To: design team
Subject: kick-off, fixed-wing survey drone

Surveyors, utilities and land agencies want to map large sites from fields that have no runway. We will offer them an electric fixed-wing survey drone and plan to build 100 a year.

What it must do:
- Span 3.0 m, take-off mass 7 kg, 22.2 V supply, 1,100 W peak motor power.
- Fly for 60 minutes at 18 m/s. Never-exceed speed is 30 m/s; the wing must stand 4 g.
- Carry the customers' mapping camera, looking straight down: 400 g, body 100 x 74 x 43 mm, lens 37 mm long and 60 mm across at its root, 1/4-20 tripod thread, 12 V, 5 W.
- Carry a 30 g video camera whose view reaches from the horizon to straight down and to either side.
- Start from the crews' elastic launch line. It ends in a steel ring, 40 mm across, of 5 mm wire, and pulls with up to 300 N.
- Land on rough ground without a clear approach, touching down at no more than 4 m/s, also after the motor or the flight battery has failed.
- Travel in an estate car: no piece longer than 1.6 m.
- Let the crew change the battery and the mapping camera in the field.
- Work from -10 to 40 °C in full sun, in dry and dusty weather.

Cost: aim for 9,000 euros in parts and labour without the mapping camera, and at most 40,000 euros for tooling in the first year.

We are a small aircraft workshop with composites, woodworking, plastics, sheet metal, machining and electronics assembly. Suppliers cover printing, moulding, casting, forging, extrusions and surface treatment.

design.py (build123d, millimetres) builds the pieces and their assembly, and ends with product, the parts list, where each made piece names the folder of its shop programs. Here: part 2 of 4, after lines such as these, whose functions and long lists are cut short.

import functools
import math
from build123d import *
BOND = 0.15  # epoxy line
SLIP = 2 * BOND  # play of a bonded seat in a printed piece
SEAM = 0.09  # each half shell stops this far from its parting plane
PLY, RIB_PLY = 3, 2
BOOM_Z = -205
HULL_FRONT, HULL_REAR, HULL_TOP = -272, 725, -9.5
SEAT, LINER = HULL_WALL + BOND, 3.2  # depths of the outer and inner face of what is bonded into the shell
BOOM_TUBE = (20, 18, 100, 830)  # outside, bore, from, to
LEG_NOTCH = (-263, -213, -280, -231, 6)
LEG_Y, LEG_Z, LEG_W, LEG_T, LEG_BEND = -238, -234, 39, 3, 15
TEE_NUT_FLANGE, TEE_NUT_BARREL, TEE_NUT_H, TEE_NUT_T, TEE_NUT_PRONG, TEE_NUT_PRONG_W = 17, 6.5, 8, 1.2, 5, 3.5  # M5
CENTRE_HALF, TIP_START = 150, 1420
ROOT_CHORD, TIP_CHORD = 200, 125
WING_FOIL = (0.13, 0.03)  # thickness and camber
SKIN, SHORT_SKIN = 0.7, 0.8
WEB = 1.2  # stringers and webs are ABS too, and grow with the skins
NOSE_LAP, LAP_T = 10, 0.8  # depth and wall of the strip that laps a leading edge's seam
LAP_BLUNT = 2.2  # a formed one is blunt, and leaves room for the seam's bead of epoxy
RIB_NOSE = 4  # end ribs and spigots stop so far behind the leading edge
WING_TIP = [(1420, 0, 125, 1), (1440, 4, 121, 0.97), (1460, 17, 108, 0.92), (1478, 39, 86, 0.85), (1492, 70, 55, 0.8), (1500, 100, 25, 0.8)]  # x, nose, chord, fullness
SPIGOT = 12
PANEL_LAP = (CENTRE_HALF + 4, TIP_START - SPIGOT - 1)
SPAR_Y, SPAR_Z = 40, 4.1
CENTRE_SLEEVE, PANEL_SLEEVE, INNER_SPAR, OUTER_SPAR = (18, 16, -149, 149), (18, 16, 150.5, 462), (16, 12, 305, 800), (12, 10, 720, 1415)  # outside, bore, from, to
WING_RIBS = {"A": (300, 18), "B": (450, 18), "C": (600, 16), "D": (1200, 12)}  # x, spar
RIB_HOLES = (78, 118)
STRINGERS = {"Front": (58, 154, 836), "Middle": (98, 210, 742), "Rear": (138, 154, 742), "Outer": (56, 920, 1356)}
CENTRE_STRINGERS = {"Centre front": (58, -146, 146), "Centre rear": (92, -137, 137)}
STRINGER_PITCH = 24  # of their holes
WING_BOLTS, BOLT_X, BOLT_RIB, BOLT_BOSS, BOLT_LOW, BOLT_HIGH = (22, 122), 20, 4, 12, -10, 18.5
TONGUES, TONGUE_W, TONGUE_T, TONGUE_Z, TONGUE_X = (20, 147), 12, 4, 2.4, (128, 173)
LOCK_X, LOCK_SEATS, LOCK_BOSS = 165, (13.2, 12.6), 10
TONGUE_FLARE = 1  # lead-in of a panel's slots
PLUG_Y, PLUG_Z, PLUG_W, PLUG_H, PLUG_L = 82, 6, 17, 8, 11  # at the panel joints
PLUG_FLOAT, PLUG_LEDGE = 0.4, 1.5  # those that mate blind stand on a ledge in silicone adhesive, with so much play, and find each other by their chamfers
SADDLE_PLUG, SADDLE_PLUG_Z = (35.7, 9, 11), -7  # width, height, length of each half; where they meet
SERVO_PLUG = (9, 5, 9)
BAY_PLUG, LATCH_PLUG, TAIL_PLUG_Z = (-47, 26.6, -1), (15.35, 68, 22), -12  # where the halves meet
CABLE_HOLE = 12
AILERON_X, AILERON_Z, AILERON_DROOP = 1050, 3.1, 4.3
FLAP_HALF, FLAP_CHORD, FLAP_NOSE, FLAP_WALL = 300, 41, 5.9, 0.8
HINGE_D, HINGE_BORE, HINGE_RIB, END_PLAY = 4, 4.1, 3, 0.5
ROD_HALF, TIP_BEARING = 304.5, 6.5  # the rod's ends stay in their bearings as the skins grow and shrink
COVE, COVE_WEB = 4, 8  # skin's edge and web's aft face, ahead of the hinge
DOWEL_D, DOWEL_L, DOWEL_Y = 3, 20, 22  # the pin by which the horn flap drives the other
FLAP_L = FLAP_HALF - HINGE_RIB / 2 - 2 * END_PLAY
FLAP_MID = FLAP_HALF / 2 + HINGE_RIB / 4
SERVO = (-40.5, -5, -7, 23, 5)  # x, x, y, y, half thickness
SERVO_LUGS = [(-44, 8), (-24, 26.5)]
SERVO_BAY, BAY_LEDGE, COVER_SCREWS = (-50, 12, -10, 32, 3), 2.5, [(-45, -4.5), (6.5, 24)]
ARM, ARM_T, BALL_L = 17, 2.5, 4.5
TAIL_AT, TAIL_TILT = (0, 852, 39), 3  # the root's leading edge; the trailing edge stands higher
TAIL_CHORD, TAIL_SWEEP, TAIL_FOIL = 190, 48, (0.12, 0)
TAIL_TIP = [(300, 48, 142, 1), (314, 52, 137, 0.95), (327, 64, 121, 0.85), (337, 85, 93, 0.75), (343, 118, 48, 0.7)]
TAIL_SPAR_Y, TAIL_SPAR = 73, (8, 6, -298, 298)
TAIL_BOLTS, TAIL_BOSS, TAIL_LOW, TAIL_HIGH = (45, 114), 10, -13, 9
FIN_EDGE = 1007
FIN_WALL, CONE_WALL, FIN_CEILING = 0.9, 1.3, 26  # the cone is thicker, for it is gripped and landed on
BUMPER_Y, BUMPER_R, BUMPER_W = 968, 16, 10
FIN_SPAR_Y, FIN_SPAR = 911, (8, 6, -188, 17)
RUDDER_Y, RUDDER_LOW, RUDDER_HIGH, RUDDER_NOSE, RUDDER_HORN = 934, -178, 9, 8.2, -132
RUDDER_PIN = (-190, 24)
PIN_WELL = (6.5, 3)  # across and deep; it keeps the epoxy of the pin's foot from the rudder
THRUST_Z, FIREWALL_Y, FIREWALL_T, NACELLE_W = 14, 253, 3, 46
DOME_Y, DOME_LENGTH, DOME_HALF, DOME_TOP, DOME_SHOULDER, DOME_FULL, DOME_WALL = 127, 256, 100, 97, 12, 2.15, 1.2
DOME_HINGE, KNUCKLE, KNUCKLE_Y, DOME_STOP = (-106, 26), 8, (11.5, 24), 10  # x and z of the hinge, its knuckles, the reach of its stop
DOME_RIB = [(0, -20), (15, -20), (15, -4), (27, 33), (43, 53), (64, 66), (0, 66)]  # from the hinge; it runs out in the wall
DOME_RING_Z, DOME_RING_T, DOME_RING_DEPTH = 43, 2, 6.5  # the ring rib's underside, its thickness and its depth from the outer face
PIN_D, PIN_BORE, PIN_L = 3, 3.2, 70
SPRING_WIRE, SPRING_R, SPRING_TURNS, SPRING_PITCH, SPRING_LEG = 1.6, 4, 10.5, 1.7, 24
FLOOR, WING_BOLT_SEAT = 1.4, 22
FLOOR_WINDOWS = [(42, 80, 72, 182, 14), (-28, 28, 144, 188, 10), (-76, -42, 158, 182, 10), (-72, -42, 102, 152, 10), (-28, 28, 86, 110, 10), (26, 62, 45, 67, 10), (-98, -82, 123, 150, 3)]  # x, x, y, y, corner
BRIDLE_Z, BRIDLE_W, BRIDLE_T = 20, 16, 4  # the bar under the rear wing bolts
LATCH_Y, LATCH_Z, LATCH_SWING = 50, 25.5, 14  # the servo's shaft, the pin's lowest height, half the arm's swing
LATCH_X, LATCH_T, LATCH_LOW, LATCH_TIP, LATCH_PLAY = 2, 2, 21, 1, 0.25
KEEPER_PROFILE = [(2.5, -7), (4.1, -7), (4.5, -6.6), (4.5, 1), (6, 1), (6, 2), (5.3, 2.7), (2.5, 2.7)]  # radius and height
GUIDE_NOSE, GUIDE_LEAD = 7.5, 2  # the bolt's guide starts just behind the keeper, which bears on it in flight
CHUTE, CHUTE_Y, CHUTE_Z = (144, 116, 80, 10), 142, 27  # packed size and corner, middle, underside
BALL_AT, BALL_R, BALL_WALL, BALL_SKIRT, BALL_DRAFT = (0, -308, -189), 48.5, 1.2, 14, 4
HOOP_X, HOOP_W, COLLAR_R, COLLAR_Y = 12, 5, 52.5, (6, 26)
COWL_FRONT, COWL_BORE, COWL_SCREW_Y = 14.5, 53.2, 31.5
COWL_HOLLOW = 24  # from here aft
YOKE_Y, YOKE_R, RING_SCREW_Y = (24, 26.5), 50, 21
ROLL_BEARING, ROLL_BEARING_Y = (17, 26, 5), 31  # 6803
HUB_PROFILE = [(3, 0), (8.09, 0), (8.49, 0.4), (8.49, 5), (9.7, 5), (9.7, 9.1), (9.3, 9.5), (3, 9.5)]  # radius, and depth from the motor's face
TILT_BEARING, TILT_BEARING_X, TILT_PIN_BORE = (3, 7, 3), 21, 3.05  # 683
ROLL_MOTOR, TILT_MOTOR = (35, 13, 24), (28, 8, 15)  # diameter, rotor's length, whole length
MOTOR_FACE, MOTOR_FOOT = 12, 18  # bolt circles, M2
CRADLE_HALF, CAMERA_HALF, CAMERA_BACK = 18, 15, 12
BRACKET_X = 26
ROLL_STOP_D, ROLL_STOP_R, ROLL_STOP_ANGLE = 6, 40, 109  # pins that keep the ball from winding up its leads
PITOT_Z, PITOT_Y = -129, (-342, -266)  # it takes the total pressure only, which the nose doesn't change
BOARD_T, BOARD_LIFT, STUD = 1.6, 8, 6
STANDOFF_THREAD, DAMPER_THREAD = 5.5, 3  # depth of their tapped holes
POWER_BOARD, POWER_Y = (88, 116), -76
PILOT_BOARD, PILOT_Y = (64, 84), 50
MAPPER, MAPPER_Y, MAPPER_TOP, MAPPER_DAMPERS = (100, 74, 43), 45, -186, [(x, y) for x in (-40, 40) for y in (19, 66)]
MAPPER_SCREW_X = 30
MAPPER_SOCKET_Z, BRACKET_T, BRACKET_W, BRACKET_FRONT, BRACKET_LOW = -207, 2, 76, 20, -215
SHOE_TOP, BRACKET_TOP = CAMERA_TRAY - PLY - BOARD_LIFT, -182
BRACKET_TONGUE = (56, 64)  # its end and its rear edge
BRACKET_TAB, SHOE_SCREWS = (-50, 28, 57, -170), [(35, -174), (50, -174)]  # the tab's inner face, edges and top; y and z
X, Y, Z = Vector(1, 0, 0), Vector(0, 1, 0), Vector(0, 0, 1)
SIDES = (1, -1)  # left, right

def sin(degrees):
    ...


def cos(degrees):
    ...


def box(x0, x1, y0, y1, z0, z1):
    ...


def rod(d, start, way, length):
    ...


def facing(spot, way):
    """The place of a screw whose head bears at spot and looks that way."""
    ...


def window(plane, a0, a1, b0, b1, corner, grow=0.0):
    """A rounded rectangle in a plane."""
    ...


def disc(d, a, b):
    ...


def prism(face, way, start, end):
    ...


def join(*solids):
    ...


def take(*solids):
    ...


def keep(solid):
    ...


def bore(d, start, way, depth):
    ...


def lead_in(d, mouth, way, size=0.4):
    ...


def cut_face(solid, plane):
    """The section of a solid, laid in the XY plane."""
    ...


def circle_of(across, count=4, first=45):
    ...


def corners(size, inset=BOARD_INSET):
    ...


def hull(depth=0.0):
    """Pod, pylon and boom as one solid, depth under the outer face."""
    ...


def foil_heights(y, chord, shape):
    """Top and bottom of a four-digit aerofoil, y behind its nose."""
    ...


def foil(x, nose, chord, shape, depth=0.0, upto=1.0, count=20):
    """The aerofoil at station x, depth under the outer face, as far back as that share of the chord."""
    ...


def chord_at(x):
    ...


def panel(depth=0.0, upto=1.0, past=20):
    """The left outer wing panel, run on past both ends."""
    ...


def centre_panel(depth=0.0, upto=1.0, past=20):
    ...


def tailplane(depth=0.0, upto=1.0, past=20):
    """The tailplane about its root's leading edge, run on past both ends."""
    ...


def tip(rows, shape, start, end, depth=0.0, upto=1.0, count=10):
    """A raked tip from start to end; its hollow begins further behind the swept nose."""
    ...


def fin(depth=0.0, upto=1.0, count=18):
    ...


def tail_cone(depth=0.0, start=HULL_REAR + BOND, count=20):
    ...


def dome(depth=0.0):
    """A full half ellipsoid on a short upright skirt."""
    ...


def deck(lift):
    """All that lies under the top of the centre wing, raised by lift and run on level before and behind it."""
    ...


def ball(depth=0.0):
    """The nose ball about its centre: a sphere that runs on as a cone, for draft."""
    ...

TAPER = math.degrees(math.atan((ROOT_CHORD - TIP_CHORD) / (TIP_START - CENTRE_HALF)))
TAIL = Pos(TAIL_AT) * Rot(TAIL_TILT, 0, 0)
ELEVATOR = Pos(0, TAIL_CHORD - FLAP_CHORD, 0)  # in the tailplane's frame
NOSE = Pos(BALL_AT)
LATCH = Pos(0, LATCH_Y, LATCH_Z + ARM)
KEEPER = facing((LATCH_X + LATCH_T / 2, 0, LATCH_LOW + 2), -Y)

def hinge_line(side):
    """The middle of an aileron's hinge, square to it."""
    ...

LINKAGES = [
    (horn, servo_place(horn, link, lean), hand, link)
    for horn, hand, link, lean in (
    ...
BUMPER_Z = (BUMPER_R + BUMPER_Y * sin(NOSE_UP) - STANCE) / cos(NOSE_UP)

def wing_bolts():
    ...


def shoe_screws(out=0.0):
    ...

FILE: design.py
def make_camera_bracket():
    """The mapping camera is screwed to its flange on the bench; both slide out through the camera hatch, lens and all."""
    top, under, back, (face, y0, y1, high) = BRACKET_TOP, BRACKET_TOP - BRACKET_T, MAPPER_Y + MAPPER[1] / 2, BRACKET_TAB
    flange = [(BRACKET_FRONT, top), (back + BRACKET_T, top), (back + BRACKET_T, BRACKET_LOW)], [(BRACKET_FRONT, under), (back, under), (back, BRACKET_LOW)]
    tab = [(0, under), (face - BRACKET_T, under), (face - BRACKET_T, high)], [(0, top), (face, top), (face, high)]
    with BuildPart() as bracket:
        for plane, (outer, inner), width in ((Plane.YZ, flange, BRACKET_W), (Plane.XZ.offset(-(y0 + y1) / 2), tab, y1 - y0)):
            with BuildSketch(plane):
                with BuildLine():
                    FilletPolyline(*outer, radius=2 * BRACKET_T)
                    FilletPolyline(*inner, radius=BRACKET_T)
                    Line(outer[0], inner[0])
                    Line(outer[-1], inner[-1])
                make_face()
            extrude(amount=width / 2, both=True)
        add(box(0, BRACKET_TONGUE[0], BRACKET_FRONT, BRACKET_TONGUE[1], under, top))
        take(prism(bracket_window(), Z, under, top))
        bore(6.6, (0, back, MAPPER_SOCKET_Z), Y, BRACKET_T)  # 1/4-20 tripod screw, ISO 1222
        for side in SIDES:
            bore(3.4, (side * MAPPER_SCREW_X, back, MAPPER_SOCKET_Z), Y, BRACKET_T)
        with Locations(*shoe_screws()):
            bore(3.4, (0, 0, 0), Z, BRACKET_T)
    return bracket.part


def bracket_window():
    return window(Plane.XY, -28, 28, BRACKET_FRONT + 9, MAPPER_Y + 26, 8)


def board(size):
    with BuildPart() as blank:
        with BuildSketch():
            RectangleRounded(*size, 3)
            with Locations(*corners(size)):
                Circle(1.6, mode=Mode.SUBTRACT)
        extrude(amount=BOARD_T)
    return blank.part


def make_power_board():
    return board(POWER_BOARD)


def make_autopilot_board():
    return board(PILOT_BOARD)


# ======== Nose turret
def radial(y, r):
    """Places on a circle round the nose's axis, looking outward."""
    return [facing((a, y, b), (a, 0, b)) for a, b in circle_of(2 * r)]


def roll_stop(angle, y0, y1):
    return rod(ROLL_STOP_D, (ROLL_STOP_R * cos(angle), y0, ROLL_STOP_R * sin(angle)), Y, y1 - y0)


def make_nose_frame():
    """Bonded in the mouth of the shell: spigot for the cowl, seat of the roll bearing."""
    rear, wall = HULL_FRONT - BALL_AT[1], ROLL_BEARING_Y + ROLL_BEARING[2]
    with BuildPart() as part:
        join(NOSE.inverse() * (hull(SEAT) & box(-80, 80, HULL_FRONT, LEG_NOTCH[0] - 2 - BOND, -300, 0)))
        join(rod(2 * COWL_BORE - 0.4, (0, YOKE_Y[1] + 1, 0), Y, rear - YOKE_Y[1]))
        bore(2 * COWL_BORE - 14, (0, 0, 0), Y, wall - 3)
        bore(2 * COWL_BORE - 2, (0, wall, 0), Y, 20)
        take(NOSE.inverse() * (hull(LINER) & box(-80, 80, HULL_FRONT + 3, LEG_Y, -300, 0)))
        join(rod(ROLL_BEARING[1] + 7, (0, ROLL_BEARING_Y - 1.5, 0), Y, ROLL_BEARING[2] + 1.5))
        bore(ROLL_BEARING[1], (0, ROLL_BEARING_Y, 0), Y, 10)
        lead_in(ROLL_BEARING[1], (0, wall, 0), -Y)
        bore(ROLL_BEARING[1] - 2.5, (0, 0, 0), Y, 40)
        for side in SIDES:
            join(rod(9, (side * BRACKET_X, wall, 0), -Y, 7), roll_stop(side * ROLL_STOP_ANGLE, YOKE_Y[1] + 1.5, wall - 1))
            bore(4, (side * BRACKET_X, wall, 0), -Y, 7)
            bore(20, (0, 0, side * 32), Y, 40)
        with Locations(*radial(COWL_SCREW_Y, COWL_BORE)):
            bore(4, (0, 0, 0), -Z, 8)
        bore(6, (0, 0, PITOT_Z - BALL_AT[2]), Y, 60)
    return part.part


def make_nose_cowl():
    pitot, rear = PITOT_Z - BALL_AT[2], HULL_FRONT - BALL_AT[1] - 0.1
    with BuildPart() as cowl:
        join(NOSE.inverse() * (hull() & box(-80, 80, BALL_AT[1] + COWL_FRONT, BALL_AT[1] + rear, -300, 0)))
        posts = [rod(2 * COWL_BORE + 3, (0, 0, 0), Y, 50), box(-4.5, 4.5, 0, 50, 0, 100), *[place * box(-6, 6, -6, 6, -1, 30) for place in radial(COWL_SCREW_Y, COWL_BORE)]]
        take((NOSE.inverse() * (hull(SEAT) & box(-80, 80, BALL_AT[1] + COWL_HOLLOW, HULL_FRONT + 1, -300, 0))).cut(*posts))
        join(rod(8, (0, COWL_FRONT, pitot), Y, 14))
        bore(2 * COWL_BORE, (0, 0, 0), Y, 40)
        bore(4 + SLIP, (0, 0, pitot), Y, 40)
        with Locations(*radial(COWL_SCREW_Y, COWL_BORE)):
            bore(3.3, (0, 0, -1), Z, 30)
            bore(6.2, (0, 0, 2), Z, 30)
    return cowl.part


def make_nose_ball():
    with BuildPart() as glass:
        join(ball())
        keep(box(-60, 60, -60, BALL_SKIRT, -60, 60))
        take(ball(BALL_WALL))
    return glass.part


def make_turret_collar():
    """Holds the ball, and guards it by a hoop that passes beside the lens."""
    with BuildPart() as collar:
        with BuildSketch(Plane.YZ.offset(HOOP_X - HOOP_W / 2)):
            Circle(math.sqrt(COLLAR_R**2 - HOOP_X**2) - 0.8)
        extrude(amount=HOOP_W)
        keep(box(-60, 60, -60, COLLAR_Y[0] + 2, -60, 60))
        with BuildSketch():
            Polygon((0, COLLAR_Y[0]), (COLLAR_R - 1.5, COLLAR_Y[0]), (COLLAR_R, COLLAR_Y[0] + 3), (COLLAR_R, COLLAR_Y[1]), (0, COLLAR_Y[1]), align=None)
        revolve(axis=Axis.Y)
        take(ball(-BOND))
        bore(2 * YOKE_R + SLIP, (0, BALL_SKIRT + 0.1, 0), Y, 20)
        with Locations(*radial(RING_SCREW_Y, COLLAR_R - 0.2)):
            take(Solid.make_cone(1.5, 3.86, 2.36, Plane((0, 0, -1.86))))
            bore(3.3, (0, 0, 0), -Z, 4)
    return collar.part


TILT_FOOT = -CRADLE_HALF - TILT_MOTOR[2]


def make_turret_yoke():
    """Its two arms carry the tilt motor and the tilt bearing; its sleeve lines the hub's bore for the leads."""
    front, back = YOKE_Y
    with BuildPart() as yoke:
        with BuildSketch():
            rim = [(YOKE_R - 2, front), (YOKE_R - 2, BALL_SKIRT + 1), (YOKE_R - 0.6, BALL_SKIRT + 1), (YOKE_R, BALL_SKIRT + 1.6), (YOKE_R, back)]
            pilot, (lining, depth) = HUB_PROFILE[4][0] + 0.15, HUB_PROFILE[-1]
            sleeve = [(lining - 0.15, back), (lining - 0.15, back + depth - 0.3), (2, back + depth - 0.3), (2, front + 1), (3, front)]
            Polygon(*rim, (pilot + 1.6, back), (pilot + 1.6, back + 1.5), (pilot, back + 1.5), (pilot, back), *sleeve, align=None)
        revolve(axis=Axis.Y)
        for x0, x1, r in ((TILT_FOOT - 3, TILT_FOOT, 15), (TILT_BEARING_X - 1, TILT_BEARING_X + TILT_BEARING[2], 8)):
            join(rod(2 * r, (x0, 0, 0), X, x1 - x0), box(x0, x1, 0, front, -r, r))
        with Locations(*radial(RING_SCREW_Y, YOKE_R)):
            join(rod(8, (0, 0, -0.5), -Z, 6))
            bore(4, (0, 0, 0), -Z, 7)
        join(roll_stop(0, back - 1, back + 5))
        bore(TILT_BEARING[1], (0, 0, 0), X, 30)
        lead_in(TILT_BEARING[1], (TILT_BEARING_X + TILT_BEARING[2], 0, 0), -X, 0.3)
        bore(6, (0, 0, 0), -X, 40)
        take(box(TILT_FOOT - 4, TILT_FOOT + 1, 16, 22, -4, 4))
        for a, b in circle_of(MOTOR_FOOT):
            bore(2.3, (TILT_FOOT, a, b), -X, 3)
        for a, b in circle_of(MOTOR_FACE):
            bore(2.3, (a, front, b), Y, 20)
    return yoke.part


def make_roll_hub():
    """Turned; the roll bearing is bonded on it, between its shoulder and the motor's face."""
    with BuildPart() as hub:
        with BuildSketch(Plane.XZ):
            Polygon(*HUB_PROFILE, align=None)
        revolve()
        for a, b in circle_of(MOTOR_FACE):
            bore(2.2, (a, b, 0), Z, HUB_PROFILE[-1][1])
    return hub.part


def make_camera_cradle():
    with BuildPart() as cradle:
        with BuildSketch(Plane.YZ):
            Circle(12)
            with Locations(((CAMERA_BACK + 2.5) / 2, 0)):
                Rectangle(CAMERA_BACK + 2.5, 24)
        extrude(amount=CRADLE_HALF, both=True)
        take(box(-CAMERA_HALF + 2, CAMERA_HALF - 2, -20, CAMERA_BACK, -20, 20))
        join(rod(6.4, (CRADLE_HALF, 0, 0), X, TILT_BEARING_X - CRADLE_HALF - 1.5))
        bore(TILT_PIN_BORE, (0, 0, 0), X, 30)
        bore(5, (0, 0, 0), -X, 30)
        for a, b in circle_of(MOTOR_FACE):
            bore(2.2, (0, a, b), -X, 30)
            bore(4.2, (-CRADLE_HALF + 3, a, b), X, 40)
        for z in (-8, 8):
            bore(2.2, (0, 0, z), Y, 20)
    return cradle.part


def make_roll_bracket():
    """Bridges the roll motor and holds its foot."""
    wall = ROLL_BEARING_Y + ROLL_BEARING[2]
    foot = wall + ROLL_MOTOR[2]
    with BuildPart() as bracket:
        with BuildSketch(Plane.XZ.offset(-wall)):
            RectangleRounded(2 * BRACKET_X + 10, 26, 6)
        extrude(amount=-(ROLL_MOTOR[2] + 3))
        take(box(-19.5, 19.5, wall, foot, -20, 20), *[box(side * 22, side * 40, wall + 3, foot + 3, -10, 10) for side in SIDES])
        bore(8, (0, foot, 0), Y, 3)
        for a, b in circle_of(MOTOR_FOOT):
            bore(2.3, (a, foot, b), Y, 3)
        for side in SIDES:
            bore(3.3, (side * BRACKET_X, wall, 0), Y, 3)
    return bracket.part


# ======== Wing
def skin(outer, room, half, x0, x1, cuts, rear=250):
    """The upper (half = 1) or lower skin of a panel, with its routed openings."""
    with BuildPart() as part:
        join(outer)
        keep(box(x0, x1, -5, rear, half * SEAM, half * 30))
        take(room)
        take(*[prism(face, Z, -30, 30) for _, face in cuts])
    return part.part


def centre_cuts(half):
    wide, deep, _ = SADDLE_PLUG
    plug = disc(CABLE_HOLE, *LATCH_PLUG[:2]) if half > 0 else window(Plane.XY, -wide / 2, wide / 2, PLUG_Y - deep / 2, PLUG_Y + deep / 2, 0.6, 1)
    return [("plug", plug), *[("bolt boss", disc(BOLT_BOSS + 0.6, x, y)) for x, y in wing_bolts()]]


def centre_skin(half):
    return skin(centre_panel(), centre_panel(SHORT_SKIN, 1, 25), half, BOND - CENTRE_HALF, CENTRE_HALF - BOND, centre_cuts(half))


def make_centre_upper_skin():
    return centre_skin(1)


def make_centre_lower_skin():
    return centre_skin(-1)


def bay_outline(servo, hand, grow=0.0):
    """A servo bay seen from above."""
    x0, x1, *rest = SERVO_BAY
    flat = Plane((servo.position.X, servo.position.Y, 0), servo.x_axis.direction, Z * round(servo.z_axis.direction.Z))
    return window(flat, hand * x0, hand * x1, *rest, grow)


def panel_cuts(half):
    """What is routed out of the left panel's upper or lower skin."""
    cove = hinge_line(1) * window(Plane.XY, -FLAP_HALF, FLAP_HALF, -COVE, FLAP_CHORD + 6, 1.6)
    locks = [("locking screw", disc(LOCK_BOSS + 0.6, LOCK_X, y)) for y in TONGUES]
    return (locks if half > 0 else [("servo bay", bay_outline(*LINKAGES[0][1:3]))]) + [("aileron", cove)]


@functools.cache
def panel_skin(half):
    return skin(panel(), panel(SKIN, 0.996, 25), half, CENTRE_HALF + BOND, TIP_START, panel_cuts(half))


def make_left_upper_skin():
    return panel_skin(1)


def make_left_lower_skin():
    return panel_skin(-1)


def make_right_upper_skin():
    return mirror(panel_skin(1), Plane.YZ)


def make_right_lower_skin():
    return mirror(panel_skin(-1), Plane.YZ)


def rib_plane(x, side=1):
    """The middle of a plain rib: its x runs aft, its y up."""
    return Plane((side * x, 0, 0), Y, X)


def hinge_rib_plane(s, side=1):
    """The middle of a rib that stands square to the aileron's hinge, s along it."""
    return Plane(hinge_line(side) * rib_plane(s, side).location)


def rib(solid, plane, thick, rear, holes, lug=None, laps=()):
    """A flat rib that fits inside the skins, as far back as rear. holes: d and place; lug: the hinge's place; laps: the floor of each stringer's slot."""
    with BuildPart() as part:
        with BuildSketch():
            section = cut_face(solid, plane)
            front = section.bounding_box().min.X + NOSE_LAP - SKIN + SLIP
            add(section)
            with Locations(((front + rear) / 2, 0)):
                Rectangle(rear - front, 60, mode=Mode.INTERSECT)
            if lug:
                with Locations((lug[0] - 6, lug[1])):
                    SlotCenterToCenter(12, 2 * FLAP_NOSE - 2.4)
            for d, spot in holes:
                add(disc(d, *spot), mode=Mode.SUBTRACT)
            for spot in laps:
                with Locations(spot):
                    Rectangle(WEB + SLIP, 30, align=(Align.CENTER, Align.MIN), mode=Mode.SUBTRACT)
        extrude(amount=thick)
    return part.part


def camber(x, y):
    """The height of the wing's camber line."""
    return sum(foil_heights(y, chord_at(max(x, CENTRE_HALF)), WING_FOIL)) / 2


def lightening(x, places):
    """Round holes on a rib's camber line; the leads run through them."""
    return [(round(top - bottom - 8), (y, camber(x, y))) for y in places for top, bottom in [foil_heights(y, chord_at(x), WING_FOIL)]]


def make_wing_rib(letter):
    x, spar = WING_RIBS[letter]
    by_aileron = abs(x - AILERON_X) < FLAP_HALF
    rear = chord_at(x) - (FLAP_CHORD + COVE_WEB + WEB + 0.3 if by_aileron else 16)
    laps = [(y, camber(x, y)) for y, start, end in STRINGERS.values() if start < x < end]
    return rib(panel(SKIN + BOND), rib_plane(x), RIB_PLY, rear, [(spar + 0.2, (SPAR_Y, SPAR_Z)), *lightening(x, [] if by_aileron else RIB_HOLES)], laps=laps)


HINGE_RIBS = {"Inner": (-FLAP_HALF - HINGE_RIB / 2, INNER_SPAR[0]), "Middle": (0, OUTER_SPAR[0]), "Outer": (FLAP_HALF + HINGE_RIB / 2, OUTER_SPAR[0])}


def hinge_rib_x(s, y):
    """Where the hinge rib at s crosses a stringer at y."""
    origin = hinge_rib_plane(s).origin
    return origin.X + (y - origin.Y) * sin(TAPER) / cos(TAPER)


def make_hinge_rib(which):
    """Printed nylon; its reamed bore is the aileron's bearing."""
    s, spar = HINGE_RIBS[which]
    plane, hinge = hinge_rib_plane(s), (0, AILERON_Z)
    aft = lambda y: (y - plane.origin.Y) / cos(TAPER)
    holes = [(HINGE_BORE, hinge), (spar + SLIP, (aft(SPAR_Y), SPAR_Z)), (11, (aft(RIB_HOLES[0]), 4.8)) if s < 0 else (6, (-22, 4))]
    laps = [(aft(y), camber(hinge_rib_x(s, y), y)) for y, start, end in STRINGERS.values() if start < hinge_rib_x(s, y) < end]
    return rib(panel(SKIN + BOND), plane, HINGE_RIB, FLAP_CHORD - 8 if s else -COVE - 1, holes, hinge if s == 0 else None, laps)


def stringer_place(which, side=1):
    """It stands along the span; the right wing's is turned round."""
    y = (STRINGERS | CENTRE_STRINGERS)[which][0]
    return Plane((0, y + side * WEB / 2, 0), X * side, -Y * side).location


def make_stringer(which):
    """A strip from skin to skin, slotted from below for each rib and holed between them."""
    y, start, end = (STRINGERS | CENTRE_STRINGERS)[which]
    ribs = [(x, RIB_PLY) for x, _ in WING_RIBS.values()] + [(hinge_rib_x(s, y), HINGE_RIB) for s, _ in HINGE_RIBS.values()] + [(side * BOLT_X, BOLT_RIB) for side in SIDES]
    wall = SKIN if which in STRINGERS else SHORT_SKIN
    edge = lambda x, half: foil_heights(y, chord_at(max(x, CENTRE_HALF)), WING_FOIL)[half < 0] - half * (wall + BOND + 0.05)
    with BuildPart() as strip:
        with BuildSketch():
            with BuildLine():
                upper, lower = [Spline(*[(x, edge(x, half)) for x in (start, (start + end) / 2, end)], mode=Mode.PRIVATE) for half in SIDES]
                add([upper, lower])
                Line(upper @ 0, lower @ 0)
                Line(upper @ 1, lower @ 1)
            make_face()
            for x, thick in ribs:
                if start < x < end:
                    with Locations((x, camber(x, y) + BOND)):
                        Rectangle(thick + SLIP, 30, align=(Align.CENTER, Align.MAX), mode=Mode.SUBTRACT)
            for x in range(start + 14, end - 13, STRINGER_PITCH):
                d = round(edge(x, 1) - edge(x, -1) - 8)
                if d > 5 and all(abs(x - rib_x) > 14 for rib_x, _ in ribs):
                    add(disc(d, x, camber(x, y)), mode=Mode.SUBTRACT)
        extrude(amount=WEB)
    return strip.part


def nose_lap(body, wall, zone):
    """A channel inside a leading edge; both skins are bonded on it."""
    with BuildPart() as lap:
        join(body(wall + BOND) & zone)
        take(body(wall + BOND + LAP_T, 0.8, 25))
    return lap.part


def blunt_panel(depth, *more):
    return panel(depth, *more) & box(0, 2 * TIP_START, LAP_BLUNT + depth - SKIN - BOND, ROOT_CHORD, -30, 30)


@functools.cache
def make_left_nose_lap():
    return nose_lap(blunt_panel, SKIN, box(*PANEL_LAP, -1, NOSE_LAP, -20, 20))


def make_right_nose_lap():
    return mirror(make_left_nose_lap(), Plane.YZ)


def make_centre_nose_lap():
    return nose_lap(centre_panel, SHORT_SKIN, box(4 - CENTRE_HALF, CENTRE_HALF - 4, -1, NOSE_LAP, -20, 20))


def web(solid, place, s0, s1):
    """A strip that closes the skins ahead of a flap, from s0 to s1 along its hinge."""
    with BuildPart() as strip:
        with BuildSketch():
            add(cut_face(solid, Plane(place)))
            with Locations(((s0 + s1) / 2, 0)):
                Rectangle(s1 - s0, 60, mode=Mode.INTERSECT)
        extrude(amount=WEB)
    return strip.part


WEBS = {1: Plane.XZ.offset(COVE_WEB).location, -1: Plane((0, -COVE_WEB - WEB, 0), -X, Y).location}  # from a hinge line to its web; the right one is turned over


def make_inner_cove_web():
    return web(panel(SKIN + BOND), hinge_line(1) * WEBS[1], 0.1 - FLAP_HALF, -HINGE_RIB / 2 - 0.1)


def make_outer_cove_web():
    return web(panel(SKIN + BOND), hinge_line(1) * WEBS[1], HINGE_RIB / 2 + 0.1, FLAP_HALF - 0.1)


def joint_rib(seat, out):
    """The rib on one side of the left panel joint (out = 1: the panel's), with sockets for the sleeve, the tongues and the plug."""
    x = lambda depth: CENTRE_HALF + out * depth
    slot = lambda depth, y, play: Plane.YZ.offset(x(depth)) * Pos(y, TONGUE_Z + TONGUE_T / 2) * Wire.make_rect(TONGUE_W + 2 * play, TONGUE_T + 2 * play)
    pocket = lambda grow, start, end: box(x(start), x(end), PLUG_Y - PLUG_W / 2 - grow, PLUG_Y + PLUG_W / 2 + grow, PLUG_Z - PLUG_H / 2 - grow, PLUG_Z + PLUG_H / 2 + grow)
    with BuildPart() as part:
        join(box(x(BOND), x(3.5), RIB_NOSE, ROOT_CHORD - 10, -20, 30), rod(CENTRE_SLEEVE[0] + 3, (x(1), SPAR_Y, SPAR_Z), X * out, 14))
        join(pocket(2, 1, PLUG_L + PLUG_LEDGE))
        join(*[box(x(1), x(25), y - TONGUE_W / 2 - 2, y + TONGUE_W / 2 + 2, -1, 30) for y in TONGUES])
        keep(seat)
        bore(CENTRE_SLEEVE[0] + SLIP, (x(0), SPAR_Y, SPAR_Z), X * out, 20)
        take(pocket(PLUG_FLOAT, 0, PLUG_L + BOND), pocket(-PLUG_LEDGE, 0, 20))
        for y, top in zip(TONGUES, LOCK_SEATS):
            if out > 0:
                join(rod(LOCK_BOSS, (LOCK_X, y, 8), Z, top - 8))
                bore(5, (LOCK_X, y, top), -Z, top - 0.2)
                take(Solid.make_loft([slot(0, y, SLIP + TONGUE_FLARE), slot(3, y, SLIP), slot(TONGUE_X[1] + 0.8 - CENTRE_HALF, y, SLIP)], True))
            else:  # the tongue stops on the floor of its slot
                take(Solid.make_loft([slot(0, y, BOND), slot(CENTRE_HALF - TONGUE_X[0], y, BOND)], True))
        for y in (65, 108, 126):
            bore(9, (x(0), y, 5.6), X * out, 4)
    return part.part


@functools.cache
def make_left_root_rib():
    return joint_rib(panel(SKIN + BOND), 1)


def make_right_root_rib():
    return mirror(make_left_root_rib(), Plane.YZ)


@functools.cache
def make_left_end_rib():
    return joint_rib(centre_panel(SHORT_SKIN + BOND), -1)


def make_right_end_rib():
    return mirror(make_left_end_rib(), Plane.YZ)


def make_bolt_rib():
    """Takes two wing bolts through the centre panel, about its own middle."""
    with BuildPart() as part:
        join(box(-BOLT_RIB / 2, BOLT_RIB / 2, NOSE_LAP + SLIP, ROOT_CHORD - 12, -20, 30), box(-7, 7, WING_BOLTS[0], SPAR_Y + 13, -20, 30))
        keep(centre_panel(SHORT_SKIN + BOND))
        for y in WING_BOLTS:
            join(rod(BOLT_BOSS, (0, y, BOLT_LOW), Z, BOLT_HIGH - BOLT_LOW))
            bore(5.4, (0, y, BOLT_LOW), Z, 40)
        for d, y, z in ((CENTRE_SLEEVE[0] + SLIP, SPAR_Y, SPAR_Z), (10, PLUG_Y, 10), (10, 108, 5.8), (8, 145, 4.2)):
            bore(d, (-10, y, z), X, 20)
        take(*[box(-3, 3, y - WEB / 2 - BOND, y + WEB / 2 + BOND, camber(0, y), 30) for y, _, _ in CENTRE_STRINGERS.values()])
    return part.part


def make_wing_tongue():
    """Bonded in the centre panel while an outer panel, pushed home, sets it; the locking screw of the outer panel goes into its M4."""
    with BuildPart() as tongue:
        with BuildSketch() as outline:
            with Locations((sum(TONGUE_X) / 2, 0)):
                Rectangle(TONGUE_X[1] - TONGUE_X[0], TONGUE_W)
            chamfer(outline.vertices(), 1.5)
            with Locations((LOCK_X, 0), (TONGUE_X[0] + 9, 0)):
                Circle(2, mode=Mode.SUBTRACT)
        extrude(amount=TONGUE_T)
    return tongue.part


def tip_cap(rows, shape, wall, rear, spar_d, spar_at):
    """A hollow tip whose spigot is bonded between the skins and slides on the end of the spar."""
    x, nose, chord, _ = rows[0]
    spigot = lambda depth, upto: prism(Face(foil(0, nose, chord, shape, depth, upto)), X, x - SPIGOT, x + 2)
    with BuildPart() as cap:
        join(tip(rows, shape, x + BOND, rows[-1][0]))
        take(tip(rows, shape, x + 1.5, x + 0.76 * (rows[-1][0] - x), 0.9, 0.9))
        join(spigot(wall + BOND, 1) & box(x - SPIGOT - 1, x + 1, nose + RIB_NOSE, rear, -30, 30))
        take(spigot(wall + BOND + 1.2, 0.8) & box(x - SPIGOT - 1, x + 3, spar_at[0] + spar_d / 2 + 2, rear - 2, -30, 30))
        bore(spar_d + SLIP, (x, *spar_at), -X, SPIGOT + 1)
    return cap.part


@functools.cache
def make_left_wing_tip():
    return tip_cap(WING_TIP, WING_FOIL, SKIN, TIP_CHORD - 25, OUTER_SPAR[0], (SPAR_Y, SPAR_Z))


def make_right_wing_tip():
    return mirror(make_left_wing_tip(), Plane.YZ)


# ======== Control surfaces and their servos
def wedge(nose, chord, wall=0.0):
    """The section of a control surface in the YZ plane: a round nose on the hinge, flat faces and a blunt edge."""
    slope = math.degrees(math.asin((nose - 1) / chord))
    r, end = nose - wall, chord - 6 * wall
    upper, edge = Vector(0, r * sin(slope), r * cos(slope)), Vector(0, end, (r - end * sin(slope)) / cos(slope))
    lower = Vector(0, upper.Y, -upper.Z)
    return Face(Wire([Edge.make_three_point_arc(upper, (0, -r, 0), lower), *Wire.make_polygon([lower, (0, edge.Y, -edge.Z), edge, upper], close=False).edges()]))


def surface(nose, chord, stations, pin, horn):
    """A hollow control surface with a bulkhead at each station along its hinge; powder leaves by a hole through them."""
    with BuildPart() as part:
        extrude(wedge(nose, chord).translate(X * stations[0]), stations[-1] - stations[0], dir=X)
        take(*[prism(wedge(nose, chord, FLAP_WALL), X, a + 2.5, b - 2.5) for a, b in zip(stations, stations[1:])])
        if horn:
            with BuildSketch(Plane.YZ) as plate:
                Polygon((0.5, 2), (20, 2), (3, ARM + 1.5), (-3, ARM), (0.5, nose + 1), align=None)
                with Locations((0, ARM)):
                    Circle(3.4)
                    Circle(1.1, mode=Mode.SUBTRACT)
            extrude(plate.sketch, ARM_T / 2, both=True)
        bore(pin, (stations[0], 0, 0), X, 400)
        bore(4.2, (stations[0], 11, 0), X, 400)
    return part.part


def flap(horn):
    """Either end takes the drive dowel. The horn flap is bonded to the rod last, through a port in its middle bulkhead, 150 from any bearing."""
    deep = DOWEL_L / 2 - (FLAP_MID - FLAP_L / 2) + BOND
    with BuildPart() as part:
        join(surface(FLAP_NOSE, FLAP_CHORD, (-FLAP_L / 2, 0, FLAP_L / 2), HINGE_D + SLIP, horn))
        for side in SIDES:
            join(prism(wedge(FLAP_NOSE, FLAP_CHORD, FLAP_WALL / 2), X * side, FLAP_L / 2 - deep - 1, FLAP_L / 2 - 1) & box(-FLAP_L, FLAP_L, DOWEL_Y - 3.5, DOWEL_Y + 3.5, -10, 10))
            bore(DOWEL_D + SLIP, (side * FLAP_L / 2, DOWEL_Y, 0), -X * side, deep)
        if horn:
            bore(2, (0, 0, 0), -Y, FLAP_NOSE + 1)
    return part.part


def make_flap():
    return flap(False)


def make_horn_flap():
    return flap(True)


def make_rudder():
    """It turns on its two ends, which are reamed; the bulkheads between them clear the pin."""
    top, bottom = RUDDER_HORN - RUDDER_HIGH, RUDDER_HORN - RUDDER_LOW
    with BuildPart() as rudder:
        join(surface(RUDDER_NOSE, FIN_EDGE - RUDDER_Y, (top, -70, 0, bottom), HINGE_BORE, True))
        bore(HINGE_D + 2 * SLIP, (top + 5, 0, 0), X, bottom - top - 10)
    return rudder.part


def handed(hand):
    """From a bay that is drawn with the servo's case toward -x."""
    return lambda shape: shape if hand > 0 else shape.mirror(Plane.YZ)


def bay_block(grow):
    return prism(window(Plane.XY, *SERVO_BAY, grow), Z, -20, 20)


def bay_plug(hand):
    """The mouth of the socket in a bay's rim."""
    return Plane((hand * BAY_PLUG[0], *BAY_PLUG[1:]), Z, X * hand).location


def plug_pocket(play, z0, z1):
    wide, high = SERVO_PLUG[0] / 2 + play, SERVO_PLUG[1] / 2 + play
    return box(-wide, wide, -high, high, z0, z1)

def bay_room():
    """A bay inside its rim, less the posts that the screws go into."""
    return bay_block(-2).cut(*[rod(11, (x, y, -20), Z, 40) for x, y in SERVO_LUGS + COVER_SCREWS])


def bay_cuts():
    """Room for the servo, its arm, lugs and socket, and the pilot holes of its screws and its cover's."""
    x0, x1, y0, y1, half = SERVO
    cuts = [box(x0 - 0.3, x1, y0 - 0.3, y1 + 0.3, -half - 0.2, 20), box(x1 - 1, 2.5, -9.5, 10, -half - 0.2, 20), bay_plug(1) * plug_pocket(BOND, -20, 7)]
    cuts += [box(x - 4.2, x + 4.2, y - 4.2, y + 4.2, -1, 20) for x, y in SERVO_LUGS]
    return cuts + [rod(1.7, (x, y, -6.2), Z, 26) for x, y in SERVO_LUGS] + [rod(1.7, (x, y, -1), Z, 21) for x, y in COVER_SCREWS]


def servo_frame(seat, servo, hand, *clear):
    """Bonded between the skins, in the servo's own frame. clear: what slides past it."""
    flip = handed(hand)
    with BuildPart() as part:
        join(flip(bay_block(BAY_LEDGE)))
        take(flip(bay_room()))
        keep(servo.inverse() * seat)
        take(*map(flip, bay_cuts()), *[servo.inverse() * solid for solid in clear])
    return part.part


def cover_seats(outer, servo, hand):
    """Where the two screws of a servo's cover bear, in the servo's frame."""
    local = servo.inverse() * outer
    return [Vector(hand * x, y, round(max(p.Z for p, _ in local.find_intersection_points(Axis((hand * x, y, 0), Z))) + 0.3, 1)) for x, y in COVER_SCREWS]


def servo_cover(outer, seat, servo, hand):
    with BuildPart() as cover:
        join(handed(hand)(prism(window(Plane.XY, *SERVO_BAY, -0.7), Z, 0, 20)))
        keep(servo.inverse() * outer)
        take(servo.inverse() * seat)
        for spot in cover_seats(outer, servo, hand):
            join(rod(5.5, spot, -Z, 0.8))
            bore(2.4, spot, -Z, 3)
        take(prism(window(Plane.XY, -2.2, 2.2, -8.4, 9, 1), Z, 0, 20))
    return cover.part


@functools.cache
def make_left_servo_frame():
    spar = rod(OUTER_SPAR[0] + 2 * END_PLAY, (0, SPAR_Y, SPAR_Z), X, TIP_START)
    return servo_frame(panel(SKIN + BOND), *LINKAGES[0][1:3], spar)


def make_right_servo_frame():
    return mirror(make_left_servo_frame(), Plane.YZ)


@functools.cache
def make_left_servo_cover():
    return servo_cover(panel(), panel(SKIN + BOND - 0.03, 1, 25), *LINKAGES[0][1:3])


def make_right_servo_cover():
    return mirror(make_left_servo_cover(), Plane.YZ)


def make_tail_servo_frame():
    return servo_frame(TAIL * tailplane(SHORT_SKIN + BOND), *LINKAGES[2][1:3])


def make_tail_servo_cover():
    return servo_cover(TAIL * tailplane(), TAIL * tailplane(SHORT_SKIN + BOND - 0.03, 1, 25), *LINKAGES[2][1:3])


def make_fin_servo_cover():
    return servo_cover(fin(), fin(FIN_WALL - 0.03, 0.9), *LINKAGES[3][1:3])


# ======== Tail
TAIL_LEAD = round(FIN_SPAR_Y - TAIL_AT[1] - 0.8)  # the elevator servo's lead comes up the fin's spar here
TAIL_PLUG = Plane((0, TAIL_LEAD, TAIL_PLUG_Z), Y, Z).location  # in the tailplane's frame


def tail_cuts(half):
    wide, high, _ = SERVO_PLUG
    bosses = [("bolt boss", disc(TAIL_BOSS + 0.6, 0, y)) for y in TAIL_BOLTS]
    return bosses + [("servo bay", bay_outline(TAIL.inverse() * LINKAGES[2][1], 1)) if half > 0 else ("plug", window(Plane.XY, -high / 2, high / 2, TAIL_LEAD - wide / 2, TAIL_LEAD + wide / 2, 0.6, 1))]


def tail_skin(half):
    return skin(tailplane(), tailplane(SHORT_SKIN, 1, 25), half, -FLAP_HALF, FLAP_HALF, tail_cuts(half), TAIL_CHORD - FLAP_CHORD - COVE)


def make_tail_upper_skin():
    return tail_skin(1)


def make_tail_lower_skin():
    return tail_skin(-1)


def make_tail_centre_rib():
    """Takes the two tailplane screws, the plug, the spar and the elevator's middle bearing."""
    hinge = TAIL_CHORD - FLAP_CHORD
    with BuildPart() as part:
        join(box(-HINGE_RIB / 2, HINGE_RIB / 2, RIB_NOSE, hinge - COVE - 1, -20, 20), box(-7, 7, TAIL_BOLTS[0], TAIL_SPAR_Y + 8, -20, 20))
        keep(tailplane(SHORT_SKIN + BOND))
        with BuildSketch(Plane.YZ):
            with Locations((hinge - 6, 0)):
                SlotCenterToCenter(12, 2 * FLAP_NOSE - 2.4)
        extrude(amount=HINGE_RIB / 2, both=True)
        for y in TAIL_BOLTS:
            join(rod(TAIL_BOSS, (0, y, TAIL_LOW), Z, TAIL_HIGH - TAIL_LOW))
            bore(4.3, (0, y, TAIL_LOW), Z, 30)
            bore(TAIL_BOSS - 1.8, (0, y, TAIL_HIGH), Z, 10)
        for d, y in ((TAIL_SPAR[0] + SLIP, TAIL_SPAR_Y), (HINGE_BORE, hinge), (10, 26), (12, 95)):
            bore(d, (-10, y, 0), X, 20)
        take(TAIL_PLUG * plug_pocket(PLUG_FLOAT, -1, SERVO_PLUG[2] + BOND), box(-2, 10, TAIL_LEAD - 3, TAIL_LEAD + 3, -4, 5))
    return part.part


def make_tail_rib():
    return rib(tailplane(SHORT_SKIN + BOND), rib_plane(FLAP_MID + RIB_PLY / 2), RIB_PLY, TAIL_CHORD - FLAP_CHORD - COVE_WEB - WEB - 0.1, [(TAIL_SPAR[0] + 0.2, (TAIL_SPAR_Y, 0)), (11, (54, 0)), (11, (94, 0)), (9, (116, 0))])


def make_tail_nose_lap():
    """The left one; turned over, it is the right one."""
    root, end = HINGE_RIB / 2 + SLIP, FLAP_HALF - SPIGOT - SLIP
    plan = Wire.make_polygon([(root, -1), (end, -1), *[(x, TAIL_SWEEP * x / FLAP_HALF + NOSE_LAP) for x in (end, root)]])
    return nose_lap(tailplane, SHORT_SKIN, prism(Face(plan), Z, -20, 20))


def make_elevator_web():
    return web(tailplane(SHORT_SKIN + BOND), ELEVATOR * WEBS[1], HINGE_RIB / 2 + 0.1, FLAP_HALF - SPIGOT - 0.1)


def make_tail_tip():
    """The left tip; turned over, it is the right one. It holds the elevator's end bearing."""
    hinge = TAIL_CHORD - FLAP_CHORD
    with BuildPart() as cap:
        join(tip_cap(TAIL_TIP, TAIL_FOIL, SHORT_SKIN, hinge - COVE_WEB, TAIL_SPAR[0], (TAIL_SPAR_Y, 0)))
        join(rod(7.5, (FLAP_HALF + 1, hinge, 0), X, TIP_BEARING + 2))
        bore(HINGE_BORE, (FLAP_HALF, hinge, 0), X, TIP_BEARING)
    return cap.part


def make_fin():
    """The boom's end, tail cone, bumper and fin in one, with the rudder servo's bay and the tailplane's seat and socket."""
    servo, cove = LINKAGES[3][1], RUDDER_Y - RUDDER_NOSE - 1.8
    bulkheads = [box(-30, 30, y, y + 2, -260, -180) for y in (BOOM_TUBE[3] - 9, HULL_REAR + 2, BUMPER_Y - 1)] + [box(-1.2, 1.2, BOOM_TUBE[3] - 8, BUMPER_Y + BUMPER_R, -260, -220)]
    ribs = [box(-30, 30, 700, 1100, z, z + 1) for z in (-45, -180)]
    feet = [rod(FIN_SPAR[0] + 4, (0, FIN_SPAR_Y, FIN_SPAR[2]), Z, 14), rod(HINGE_D + 4, (0, RUDDER_Y, RUDDER_PIN[0] - 2), Z, 20)]
    heads = [rod(FIN_SPAR[0] + 4, (0, FIN_SPAR_Y, FIN_SPAR[3] - 10), Z, 30), rod(HINGE_D + 4, (0, RUDDER_Y, RUDDER_HIGH), Z, 30), *[TAIL * rod(TAIL_BOSS, (0, y, TAIL_LOW - 12), Z, 20) for y in TAIL_BOLTS]]
    heads.append(TAIL * TAIL_PLUG * plug_pocket(2.2, -SERVO_PLUG[2] - 2, 5))
    with BuildPart() as part:
        join(fin())
        take(box(-20, 20, RUDDER_Y - 6, 1100, RUDDER_LOW - END_PLAY, RUDDER_HIGH + END_PLAY), rod(2 * RUDDER_NOSE + 1.6, (0, RUDDER_Y, RUDDER_LOW - END_PLAY), Z, RUDDER_HIGH - RUDDER_LOW + 2 * END_PLAY))
        take(TAIL * tailplane(-0.2), TAIL * box(-20, 20, -10, 250, 0, 30), TAIL * box(-20, 20, TAIL_CHORD - FLAP_CHORD - COVE, 250, -14, 30))
        join(tail_cone())
        with BuildSketch(Plane.YZ):
            with Locations((BUMPER_Y, BUMPER_Z)):
                Circle(BUMPER_R)
            Polygon((BUMPER_Y - 44, -229), (BUMPER_Y - BUMPER_R * sin(25), BUMPER_Z - BUMPER_R * cos(25)), (BUMPER_Y, BUMPER_Z), (BUMPER_Y, -229), align=None)
        extrude(amount=BUMPER_W / 2, both=True, clean=False)
        join(hull(SEAT) & box(-30, 30, HULL_REAR - 20, HULL_REAR + 1, -260, -160))
        take((fin(FIN_WALL, 0.9) & box(-30, 30, 700, 1100, -188.5, FIN_CEILING)).cut(box(-30, 30, cove, 1200, -200, RUDDER_HIGH + END_PLAY + 1.5), servo * bay_block(BAY_LEDGE), *ribs, feet[0], *heads))
        take(tail_cone(CONE_WALL, HULL_REAR + 3).cut(*bulkheads, *feet))
        take(hull(LINER) & box(-30, 30, HULL_REAR - 21, HULL_REAR + 1.5, -260, -160))
        take(servo * prism(window(Plane.XY, *SERVO_BAY, -0.4), Z, 0, 20) - fin(FIN_WALL, 0.9))
        take(*[servo * cut for cut in bay_cuts()], servo * (bay_room() & box(-60, 20, -20, 40, 0, 20)))
        take(servo * bay_room() & fin(FIN_WALL + 0.3, 0.8))
        bore(BOOM_TUBE[0] + SLIP, (0, HULL_REAR - 5, BOOM_Z), Y, BOOM_TUBE[3] - HULL_REAR + 6)
        bore(FIN_SPAR[0] + SLIP, (0, FIN_SPAR_Y, FIN_SPAR[2] - 1), Z, 260)
        take(TAIL * TAIL_PLUG * plug_pocket(BOND, -SERVO_PLUG[2] - BOND, 5))
        bore(HINGE_D + SLIP, (0, RUDDER_Y, RUDDER_PIN[0]), Z, 260)
        bore(PIN_WELL[0], (0, RUDDER_Y, RUDDER_LOW), -Z, END_PLAY + PIN_WELL[1])
        # for the servo's lead, and to let the powder out
        for y, z in ((838, -190), (866, -190), (880, -50)):
            bore(12, (0, y, z), Z, 15)
        bore(16, (0, BUMPER_Y - 3, -204), Y, 6)
        for side in SIDES:
            bore(5, (side * 8, BOOM_TUBE[3] - 12, -221), Y, 8)
        for y in (RUDDER_Y + 16, RUDDER_Y + 46):
            bore(4.2, (0, y, FIN_CEILING - 1), Z, 12)
        with Locations(*[TAIL * Pos(0, y, TAIL_LOW) for y in TAIL_BOLTS]):
            bore(TAIL_BOSS + 0.3, (0, 0, 0), Z, 10)
            bore(5, (0, 0, 0), -Z, 12.5)
    return part.part


# ======== Parachute dome
def nacelle_arch(gap):
    return prism(window(Plane.XZ, -NACELLE_W / 2, NACELLE_W / 2, -30, THRUST_Z + NACELLE_W / 2, 5, gap), Y, ROOT_CHORD + 1 - gap, 280)


def knuckle(y0, y1):
    return rod(KNUCKLE, (DOME_HINGE[0], DOME_Y + y0, DOME_HINGE[1]), Y, y1 - y0)


def at_hinge(x0, x1, y0, y1, z0, z1):
    return Pos(DOME_HINGE[0], DOME_Y, DOME_HINGE[1]) * box(x0, x1, y0, y1, z0, z1)


def make_dome():
    """Hinged on its right side; the latch's bolt goes into the keeper in its nose."""
    leg, (inner, outer) = SPRING_R + SPRING_WIRE / 2, KNUCKLE_Y
    with BuildPart() as cover:
        join(dome())
        # a doubler and two ribs spread the hinge's load into the wall
        doubler = at_hinge(0, 45, -50, 50, -30, 30) - dome(DOME_WALL + 2)
        run_out = Face(Wire.make_polygon([Vector(DOME_HINGE[0] + x, DOME_Y, DOME_HINGE[1] + z) for x, z in DOME_RIB]))
        ribs = [prism(run_out, Y * side, inner + 0.1, outer - 0.1) for side in SIDES]
        boss = KEEPER * (rod(13, (0, 0, 5), -Z, 11) - KEEPER.inverse() * box(LATCH_X - 0.5, LATCH_X + LATCH_T + 0.5, -10, 10, 0, KEEPER.position.Z))
        take(dome(DOME_WALL).cut(doubler).cut(*ribs, boss))
        join(at_hinge(7, SPRING_LEG + 2, -18, 18, leg, leg + 2) & dome(DOME_WALL / 2))
        # a ring rib, unbroken above hinge, keeper and nacelle, keeps the open edge in shape
        outside, inside = (cut_face(dome(depth), Plane.XY.offset(DOME_RING_Z + DOME_RING_T / 2)) for depth in (DOME_WALL / 2, DOME_RING_DEPTH))
        join(prism(Face(outside.outer_wire(), [inside.outer_wire()]), Z, DOME_RING_Z, DOME_RING_Z + DOME_RING_T))
        take(deck(1), nacelle_arch(5), at_hinge(0, 30, -PIN_L / 2 - 2, PIN_L / 2 + 2, -24, -KNUCKLE / 2), at_hinge(0, 30, -11, 11, -20, leg))
        for side in SIDES:
            join(knuckle(*sorted((side * inner, side * outer))), at_hinge(0, 14, side * inner, side * outer, -KNUCKLE / 2, DOME_STOP))
        bore(PIN_BORE, (DOME_HINGE[0], DOME_Y - PIN_L / 2, DOME_HINGE[1]), Y, PIN_L)
        bore(2 * KEEPER_PROFILE[2][0] + SLIP, KEEPER.position - Y * 5, Y, 12)
    return cover.part


def make_latch_keeper():
    """A turned aluminium eye, bonded in the dome's nose."""
    with BuildPart() as keeper:
        with BuildSketch(Plane.XZ):
            Polygon(*KEEPER_PROFILE, align=None)
        revolve()
    return keeper.part


def make_dome_base():
    """The parachute's tray: bonded on the centre wing, so that its hinge can't lift, and bolted down with it; carries the hinge, the latch and its servo."""
    x0, x1, y0, y1, half = SERVO
    (inner, outer), end, leg = KNUCKLE_Y, PIN_L / 2 + 1, SPRING_R + SPRING_WIRE / 2
    with BuildPart() as base:
        with BuildSketch(Plane.XY.offset(-2)) as plan:
            with Locations((0, DOME_Y)):
                Ellipse(DOME_HALF - 5, DOME_LENGTH / 2 - 5)
        extrude(plan.sketch, 30)
        keep(deck(FLOOR))
        join(at_hinge(-DOME_STOP, SPRING_LEG + 4, -end, end, -24, -leg), at_hinge(-DOME_STOP, -leg - 0.5, -end, end, -10, 0))
        take(*[prism(window(Plane.XY, *opening), Z, -2, 30) for opening in FLOOR_WINDOWS])
        for side in SIDES:
            join(knuckle(*sorted((side * (outer + END_PLAY), side * end))), at_hinge(-DOME_STOP, KNUCKLE / 2, side * (outer + END_PLAY), side * end, -10, 0))
            join(box(side * 34, side * 36, CHUTE_Y - 55, CHUTE_Y + 45, 0, CHUTE_Z))
            # two ribs tie the hinge to the rail, and one the rail to the wing bolt
            join(at_hinge(20, -35 - DOME_HINGE[0], side * (outer + 2), side * (outer + 8), -25, CHUTE_Z - DOME_HINGE[1] - 1))
        join(box(-35, -BOLT_X, WING_BOLTS[1] - 6, WING_BOLTS[1] + 6, 0, BRIDLE_Z))
        join(*[rod(BOLT_BOSS + 4, (x, y, 0), Z, WING_BOLT_SEAT if y == WING_BOLTS[0] else BRIDLE_Z) for x, y in wing_bolts()])
        # the servo's stand and the bolt's guide
        join(LATCH * box(x0 - 7.5, x1 - 0.5, y0 - 2, y1 + 7.5, -35, -1), box(LATCH_X - 2.5, LATCH_X + LATCH_T + 2.5, GUIDE_NOSE, 30, 0, LATCH_LOW + 6.5), box(LATCH_X - 0.5, LATCH_X + LATCH_T + 2, 29, 58, 0, LATCH_LOW - LATCH_PLAY))
        take(LATCH * box(x0 - 0.3, x1, y0 - 0.3, y1 + 0.3, -half, 5), LATCH * box(x0 + 2, x1 - 3, y0 + 2, y1 - 2, -21, 0), *[LATCH * rod(1.7, (x, y, 0), -Z, 7) for x, y in SERVO_LUGS])
        take(box(LATCH_X - LATCH_PLAY, LATCH_X + LATCH_T + LATCH_PLAY, GUIDE_NOSE, 31, LATCH_LOW - LATCH_PLAY, LATCH_LOW + 4 + LATCH_PLAY))
        # a ramp leads the keeper down past the guide's nose
        take(Pos(LATCH_X, GUIDE_NOSE, LATCH_LOW + 6.5 - GUIDE_LEAD) * Rot(-30, 0, 0) * box(-3, LATCH_T + 3, -GUIDE_LEAD, 0, 0, 2 * GUIDE_LEAD))
        take(deck(0.1), nacelle_arch(1))
        for x, y in wing_bolts():
            bore(BOLT_BOSS + 0.4, (x, y, 0), Z, BOLT_HIGH)
            bore(5.4, (x, y, 0), Z, 30)
        bore(CABLE_HOLE, (*LATCH_PLUG[:2], 0), Z, 24)
        bore(PIN_D + SLIP, (DOME_HINGE[0], DOME_Y - end, DOME_HINGE[1]), Y, 2 * end)
    return base.part


def make_bridle_bar():
    """Lies under the rear wing bolts; the parachute's bridle is looped round its middle."""
    with BuildPart() as bar:
        with BuildSketch():
            SlotCenterToCenter(2 * BOLT_X, BRIDLE_W)
            with GridLocations(2 * BOLT_X, 1, 2, 1):
                Circle(2.75, mode=Mode.SUBTRACT)
        extrude(amount=BRIDLE_T)
    return bar.part


LATCH_PIN = LATCH * Rot(180 - LATCH_SWING, 0, 0) * Pos(0, 0, ARM)
LATCH_TRAVEL = 2 * ARM * sin(LATCH_SWING)


def make_latch_bolt():
    """Flat, in y and z; the servo arm's pin runs in its upright slot."""
    pin = LATCH_PIN.position
    with BuildPart() as bolt:
        with BuildSketch() as outline:
            Polygon((LATCH_TIP, LATCH_LOW), (pin.Y + 4, LATCH_LOW), (pin.Y + 4, pin.Z + 5), (pin.Y - 4, pin.Z + 5), (pin.Y - 4, LATCH_LOW + 4), (LATCH_TIP, LATCH_LOW + 4), align=None)
            fillet(outline.vertices(), 1.2)
            with Locations((pin.Y, pin.Z)):
                SlotOverall(4.6, 2.2, rotation=90, mode=Mode.SUBTRACT)
        extrude(amount=LATCH_T)
    return bolt.part


def make_dome_spring():
    """A torsion spring about z, as fitted: both legs point along +x, one on each side of the coil."""
    length, r = SPRING_TURNS * SPRING_PITCH, SPRING_WIRE / 2
    with BuildPart() as spring:
        with BuildSketch(Plane.XY.offset(-length / 2 - r)):
            Circle(SPRING_R + r)
            Circle(SPRING_R - r, mode=Mode.SUBTRACT)
        extrude(amount=length + 2 * r)
        join(*[rod(SPRING_WIRE - 0.02, (0, side * SPRING_R, -side * length / 2), X, SPRING_LEG) for side in SIDES])
    return spring.part


# ======== Bought parts
def turned(*profile):
    """A round part from its radii and heights, about z."""
    with BuildPart() as part:
        with BuildSketch(Plane.XZ):
            Polygon(*profile, align=None)
        revolve()
    return part.part


def screw(d, length, head, key, point=0.0):
    """A screw with that head profile and a hexagon socket."""
    top = head[-1][1]
    with BuildPart() as part:
        add(turned((0, -length), (0.1 * d if point else 0.38 * d, -length), (d / 2, -length + (point or 0.12 * d)), *head, (0, top)))
        with BuildSketch(Plane.XY.offset(top)):
            RegularPolygon(key / 2, 6, major_radius=False)
        extrude(amount=-0.35 * d, mode=Mode.SUBTRACT)
    return part.part


def make_button_screw(d, length):
    return screw(d, length, [(d / 2, 0), (0.95 * d, 0), (0.95 * d, 0.08 * d), (0.86 * d, 0.22 * d), (0.64 * d, 0.42 * d), (0.39 * d, 0.55 * d)], 0.6 * d)


def make_cap_screw(d, length):
    r = {2: 1.9, 3: 2.75, 6.35: 4.75}[d]
    return screw(d, length, [(d / 2, 0), (r, 0), (r, 0.9 * d), (r - 0.08 * d, d)], 0.75 * d)


def make_countersunk_screw():
    return screw(3, 8, [(1.5, -1.86), (3.36, 0)], 2)


def make_tapping_screw():
    return screw(2.2, 6.5, [(1.1, 0), (2.1, 0), (2.1, 1.06), (1.4, 1.83)], 1.6, 1.76)


def make_nut(d, flats, high, collar=0.0):
    with BuildPart() as nut:
        with BuildSketch():
            RegularPolygon(flats / 2, 6, major_radius=False)
        extrude(amount=high)
        if collar:
            join(Solid.make_cone(0.47 * flats, 0.4 * flats, collar, Plane((0, 0, high))))
        bore(d, (0, 0, 0), Z, high + collar)
    return nut.part


def make_tee_nut():
    """Its flange bears on z = 0; the barrel and four prongs point to -z."""
    r, root = TEE_NUT_FLANGE / 2, TEE_NUT_FLANGE / 2 - TEE_NUT_PRONG_W
    with BuildPart() as prong:
        with BuildSketch(Plane.XZ):
            Polygon((root, TEE_NUT_T), (r - 0.3, TEE_NUT_T), (r - 0.3, 0), (r - 0.8, -TEE_NUT_PRONG), (root, 0), align=None)
        extrude(amount=TEE_NUT_T)
    with BuildPart() as nut:
        with BuildSketch():
            Circle(r)
            with PolarLocations(0, 4):
                Polygon((root, 0), (r + 1.5, 0), (r, TEE_NUT_PRONG), align=None, mode=Mode.SUBTRACT)
        extrude(amount=TEE_NUT_T)
        with PolarLocations(0, 4):
            add(prong.part)
        add(rod(TEE_NUT_BARREL, (0, 0, TEE_NUT_T), -Z, TEE_NUT_H))
        bore(5, (0, 0, TEE_NUT_T), -Z, TEE_NUT_H)
    return nut.part


def make_ring(inside, outside, z0, z1):
    """A washer, an insert, a bearing's ring or a length of tube."""
    return turned((inside / 2, z0), (outside / 2, z0), (outside / 2, z1), (inside / 2, z1))


def make_length(outside, inside, start, end):
    """A length of tube, or of rod with a lead-in at each end."""
    if inside:
        return make_ring(inside + 0.1, outside, start, end)
    r, edge = outside / 2, outside / 16 + 0.1
    return turned((0, start), (r - edge, start), (r, start + edge), (r, end - edge), (r - edge, end), (0, end))


def bearing_rings(inside, outside, width):
    step = (outside - inside) / 3
    return make_ring(inside, inside + step, 0, width), make_ring(inside + step + 0.1, outside, 0, width)


def make_module(width, length, high, corner=1.5):
    """A boxed or shrink-wrapped unit that stands on z = 0."""
    with BuildPart() as unit:
        Box(width, length, high, align=(Align.CENTER, Align.CENTER, Align.MIN))
        fillet(unit.edges(), corner)
    return unit.part


def make_pillar(rubber):
    """M3 stud below and M3 thread above: a rubber damper or a hexagon standoff."""
    with BuildPart() as pillar:
        if rubber:
            add(turned((0, 0), (4, 0), (4, 1.5), (3.3, BOARD_LIFT / 2), (4, BOARD_LIFT - 1.5), (4, BOARD_LIFT), (0, BOARD_LIFT)))
        else:
            with BuildSketch():
                RegularPolygon(2.75, 6, major_radius=False)
            extrude(amount=BOARD_LIFT)
        join(rod(3, (0, 0, 0), -Z, STUD))
        bore(3, (0, 0, BOARD_LIFT), -Z, DAMPER_THREAD if rubber else STANDOFF_THREAD)
    return pillar.part


def make_servo_case():
    x0, x1, y0, y1, half = SERVO
    with BuildPart() as case:
        join(box(x0, x1, y0, y1, -half, half))
        fillet(case.edges().filter_by(Axis.X), 1.5)
        for x, y in SERVO_LUGS:
            join(prism(window(Plane.XY, x - 4, x + 3.9, y - 4, y + 4, 1), Z, -1, 1))
            bore(2.3, (x, y, -1), Z, 2)
        bore(5.05, (x1, 0, 0), -X, 6)
    return case.part


def make_servo_arm():
    """The splined output shaft with the aluminium arm that is sold on it; its eye is tapped M2."""
    with BuildPart() as arm:
        with BuildSketch(Plane.YZ):
            Polygon((-4, 0), (4, 0), (2.6, ARM), (-2.6, ARM), align=None)
            Circle(4)
            with Locations((0, ARM)):
                Circle(2.6)
                Circle(1, mode=Mode.SUBTRACT)
        extrude(amount=ARM_T / 2, both=True)
        join(rod(8, (0, 0, 0), -X, 4.5), rod(5, (0, 0, 0), -X, 10.9))
    return arm.part


def make_link_ball():
    with BuildPart() as part:
        with Locations((0, 0, BALL_L / 2)):
            Sphere(2.4)
        keep(box(-3, 3, -3, 3, 0.3, BALL_L - 0.3))
        join(rod(3, (0, 0, 0), Z, BALL_L))
        bore(2.05, (0, 0, 0), Z, BALL_L)
    return part.part
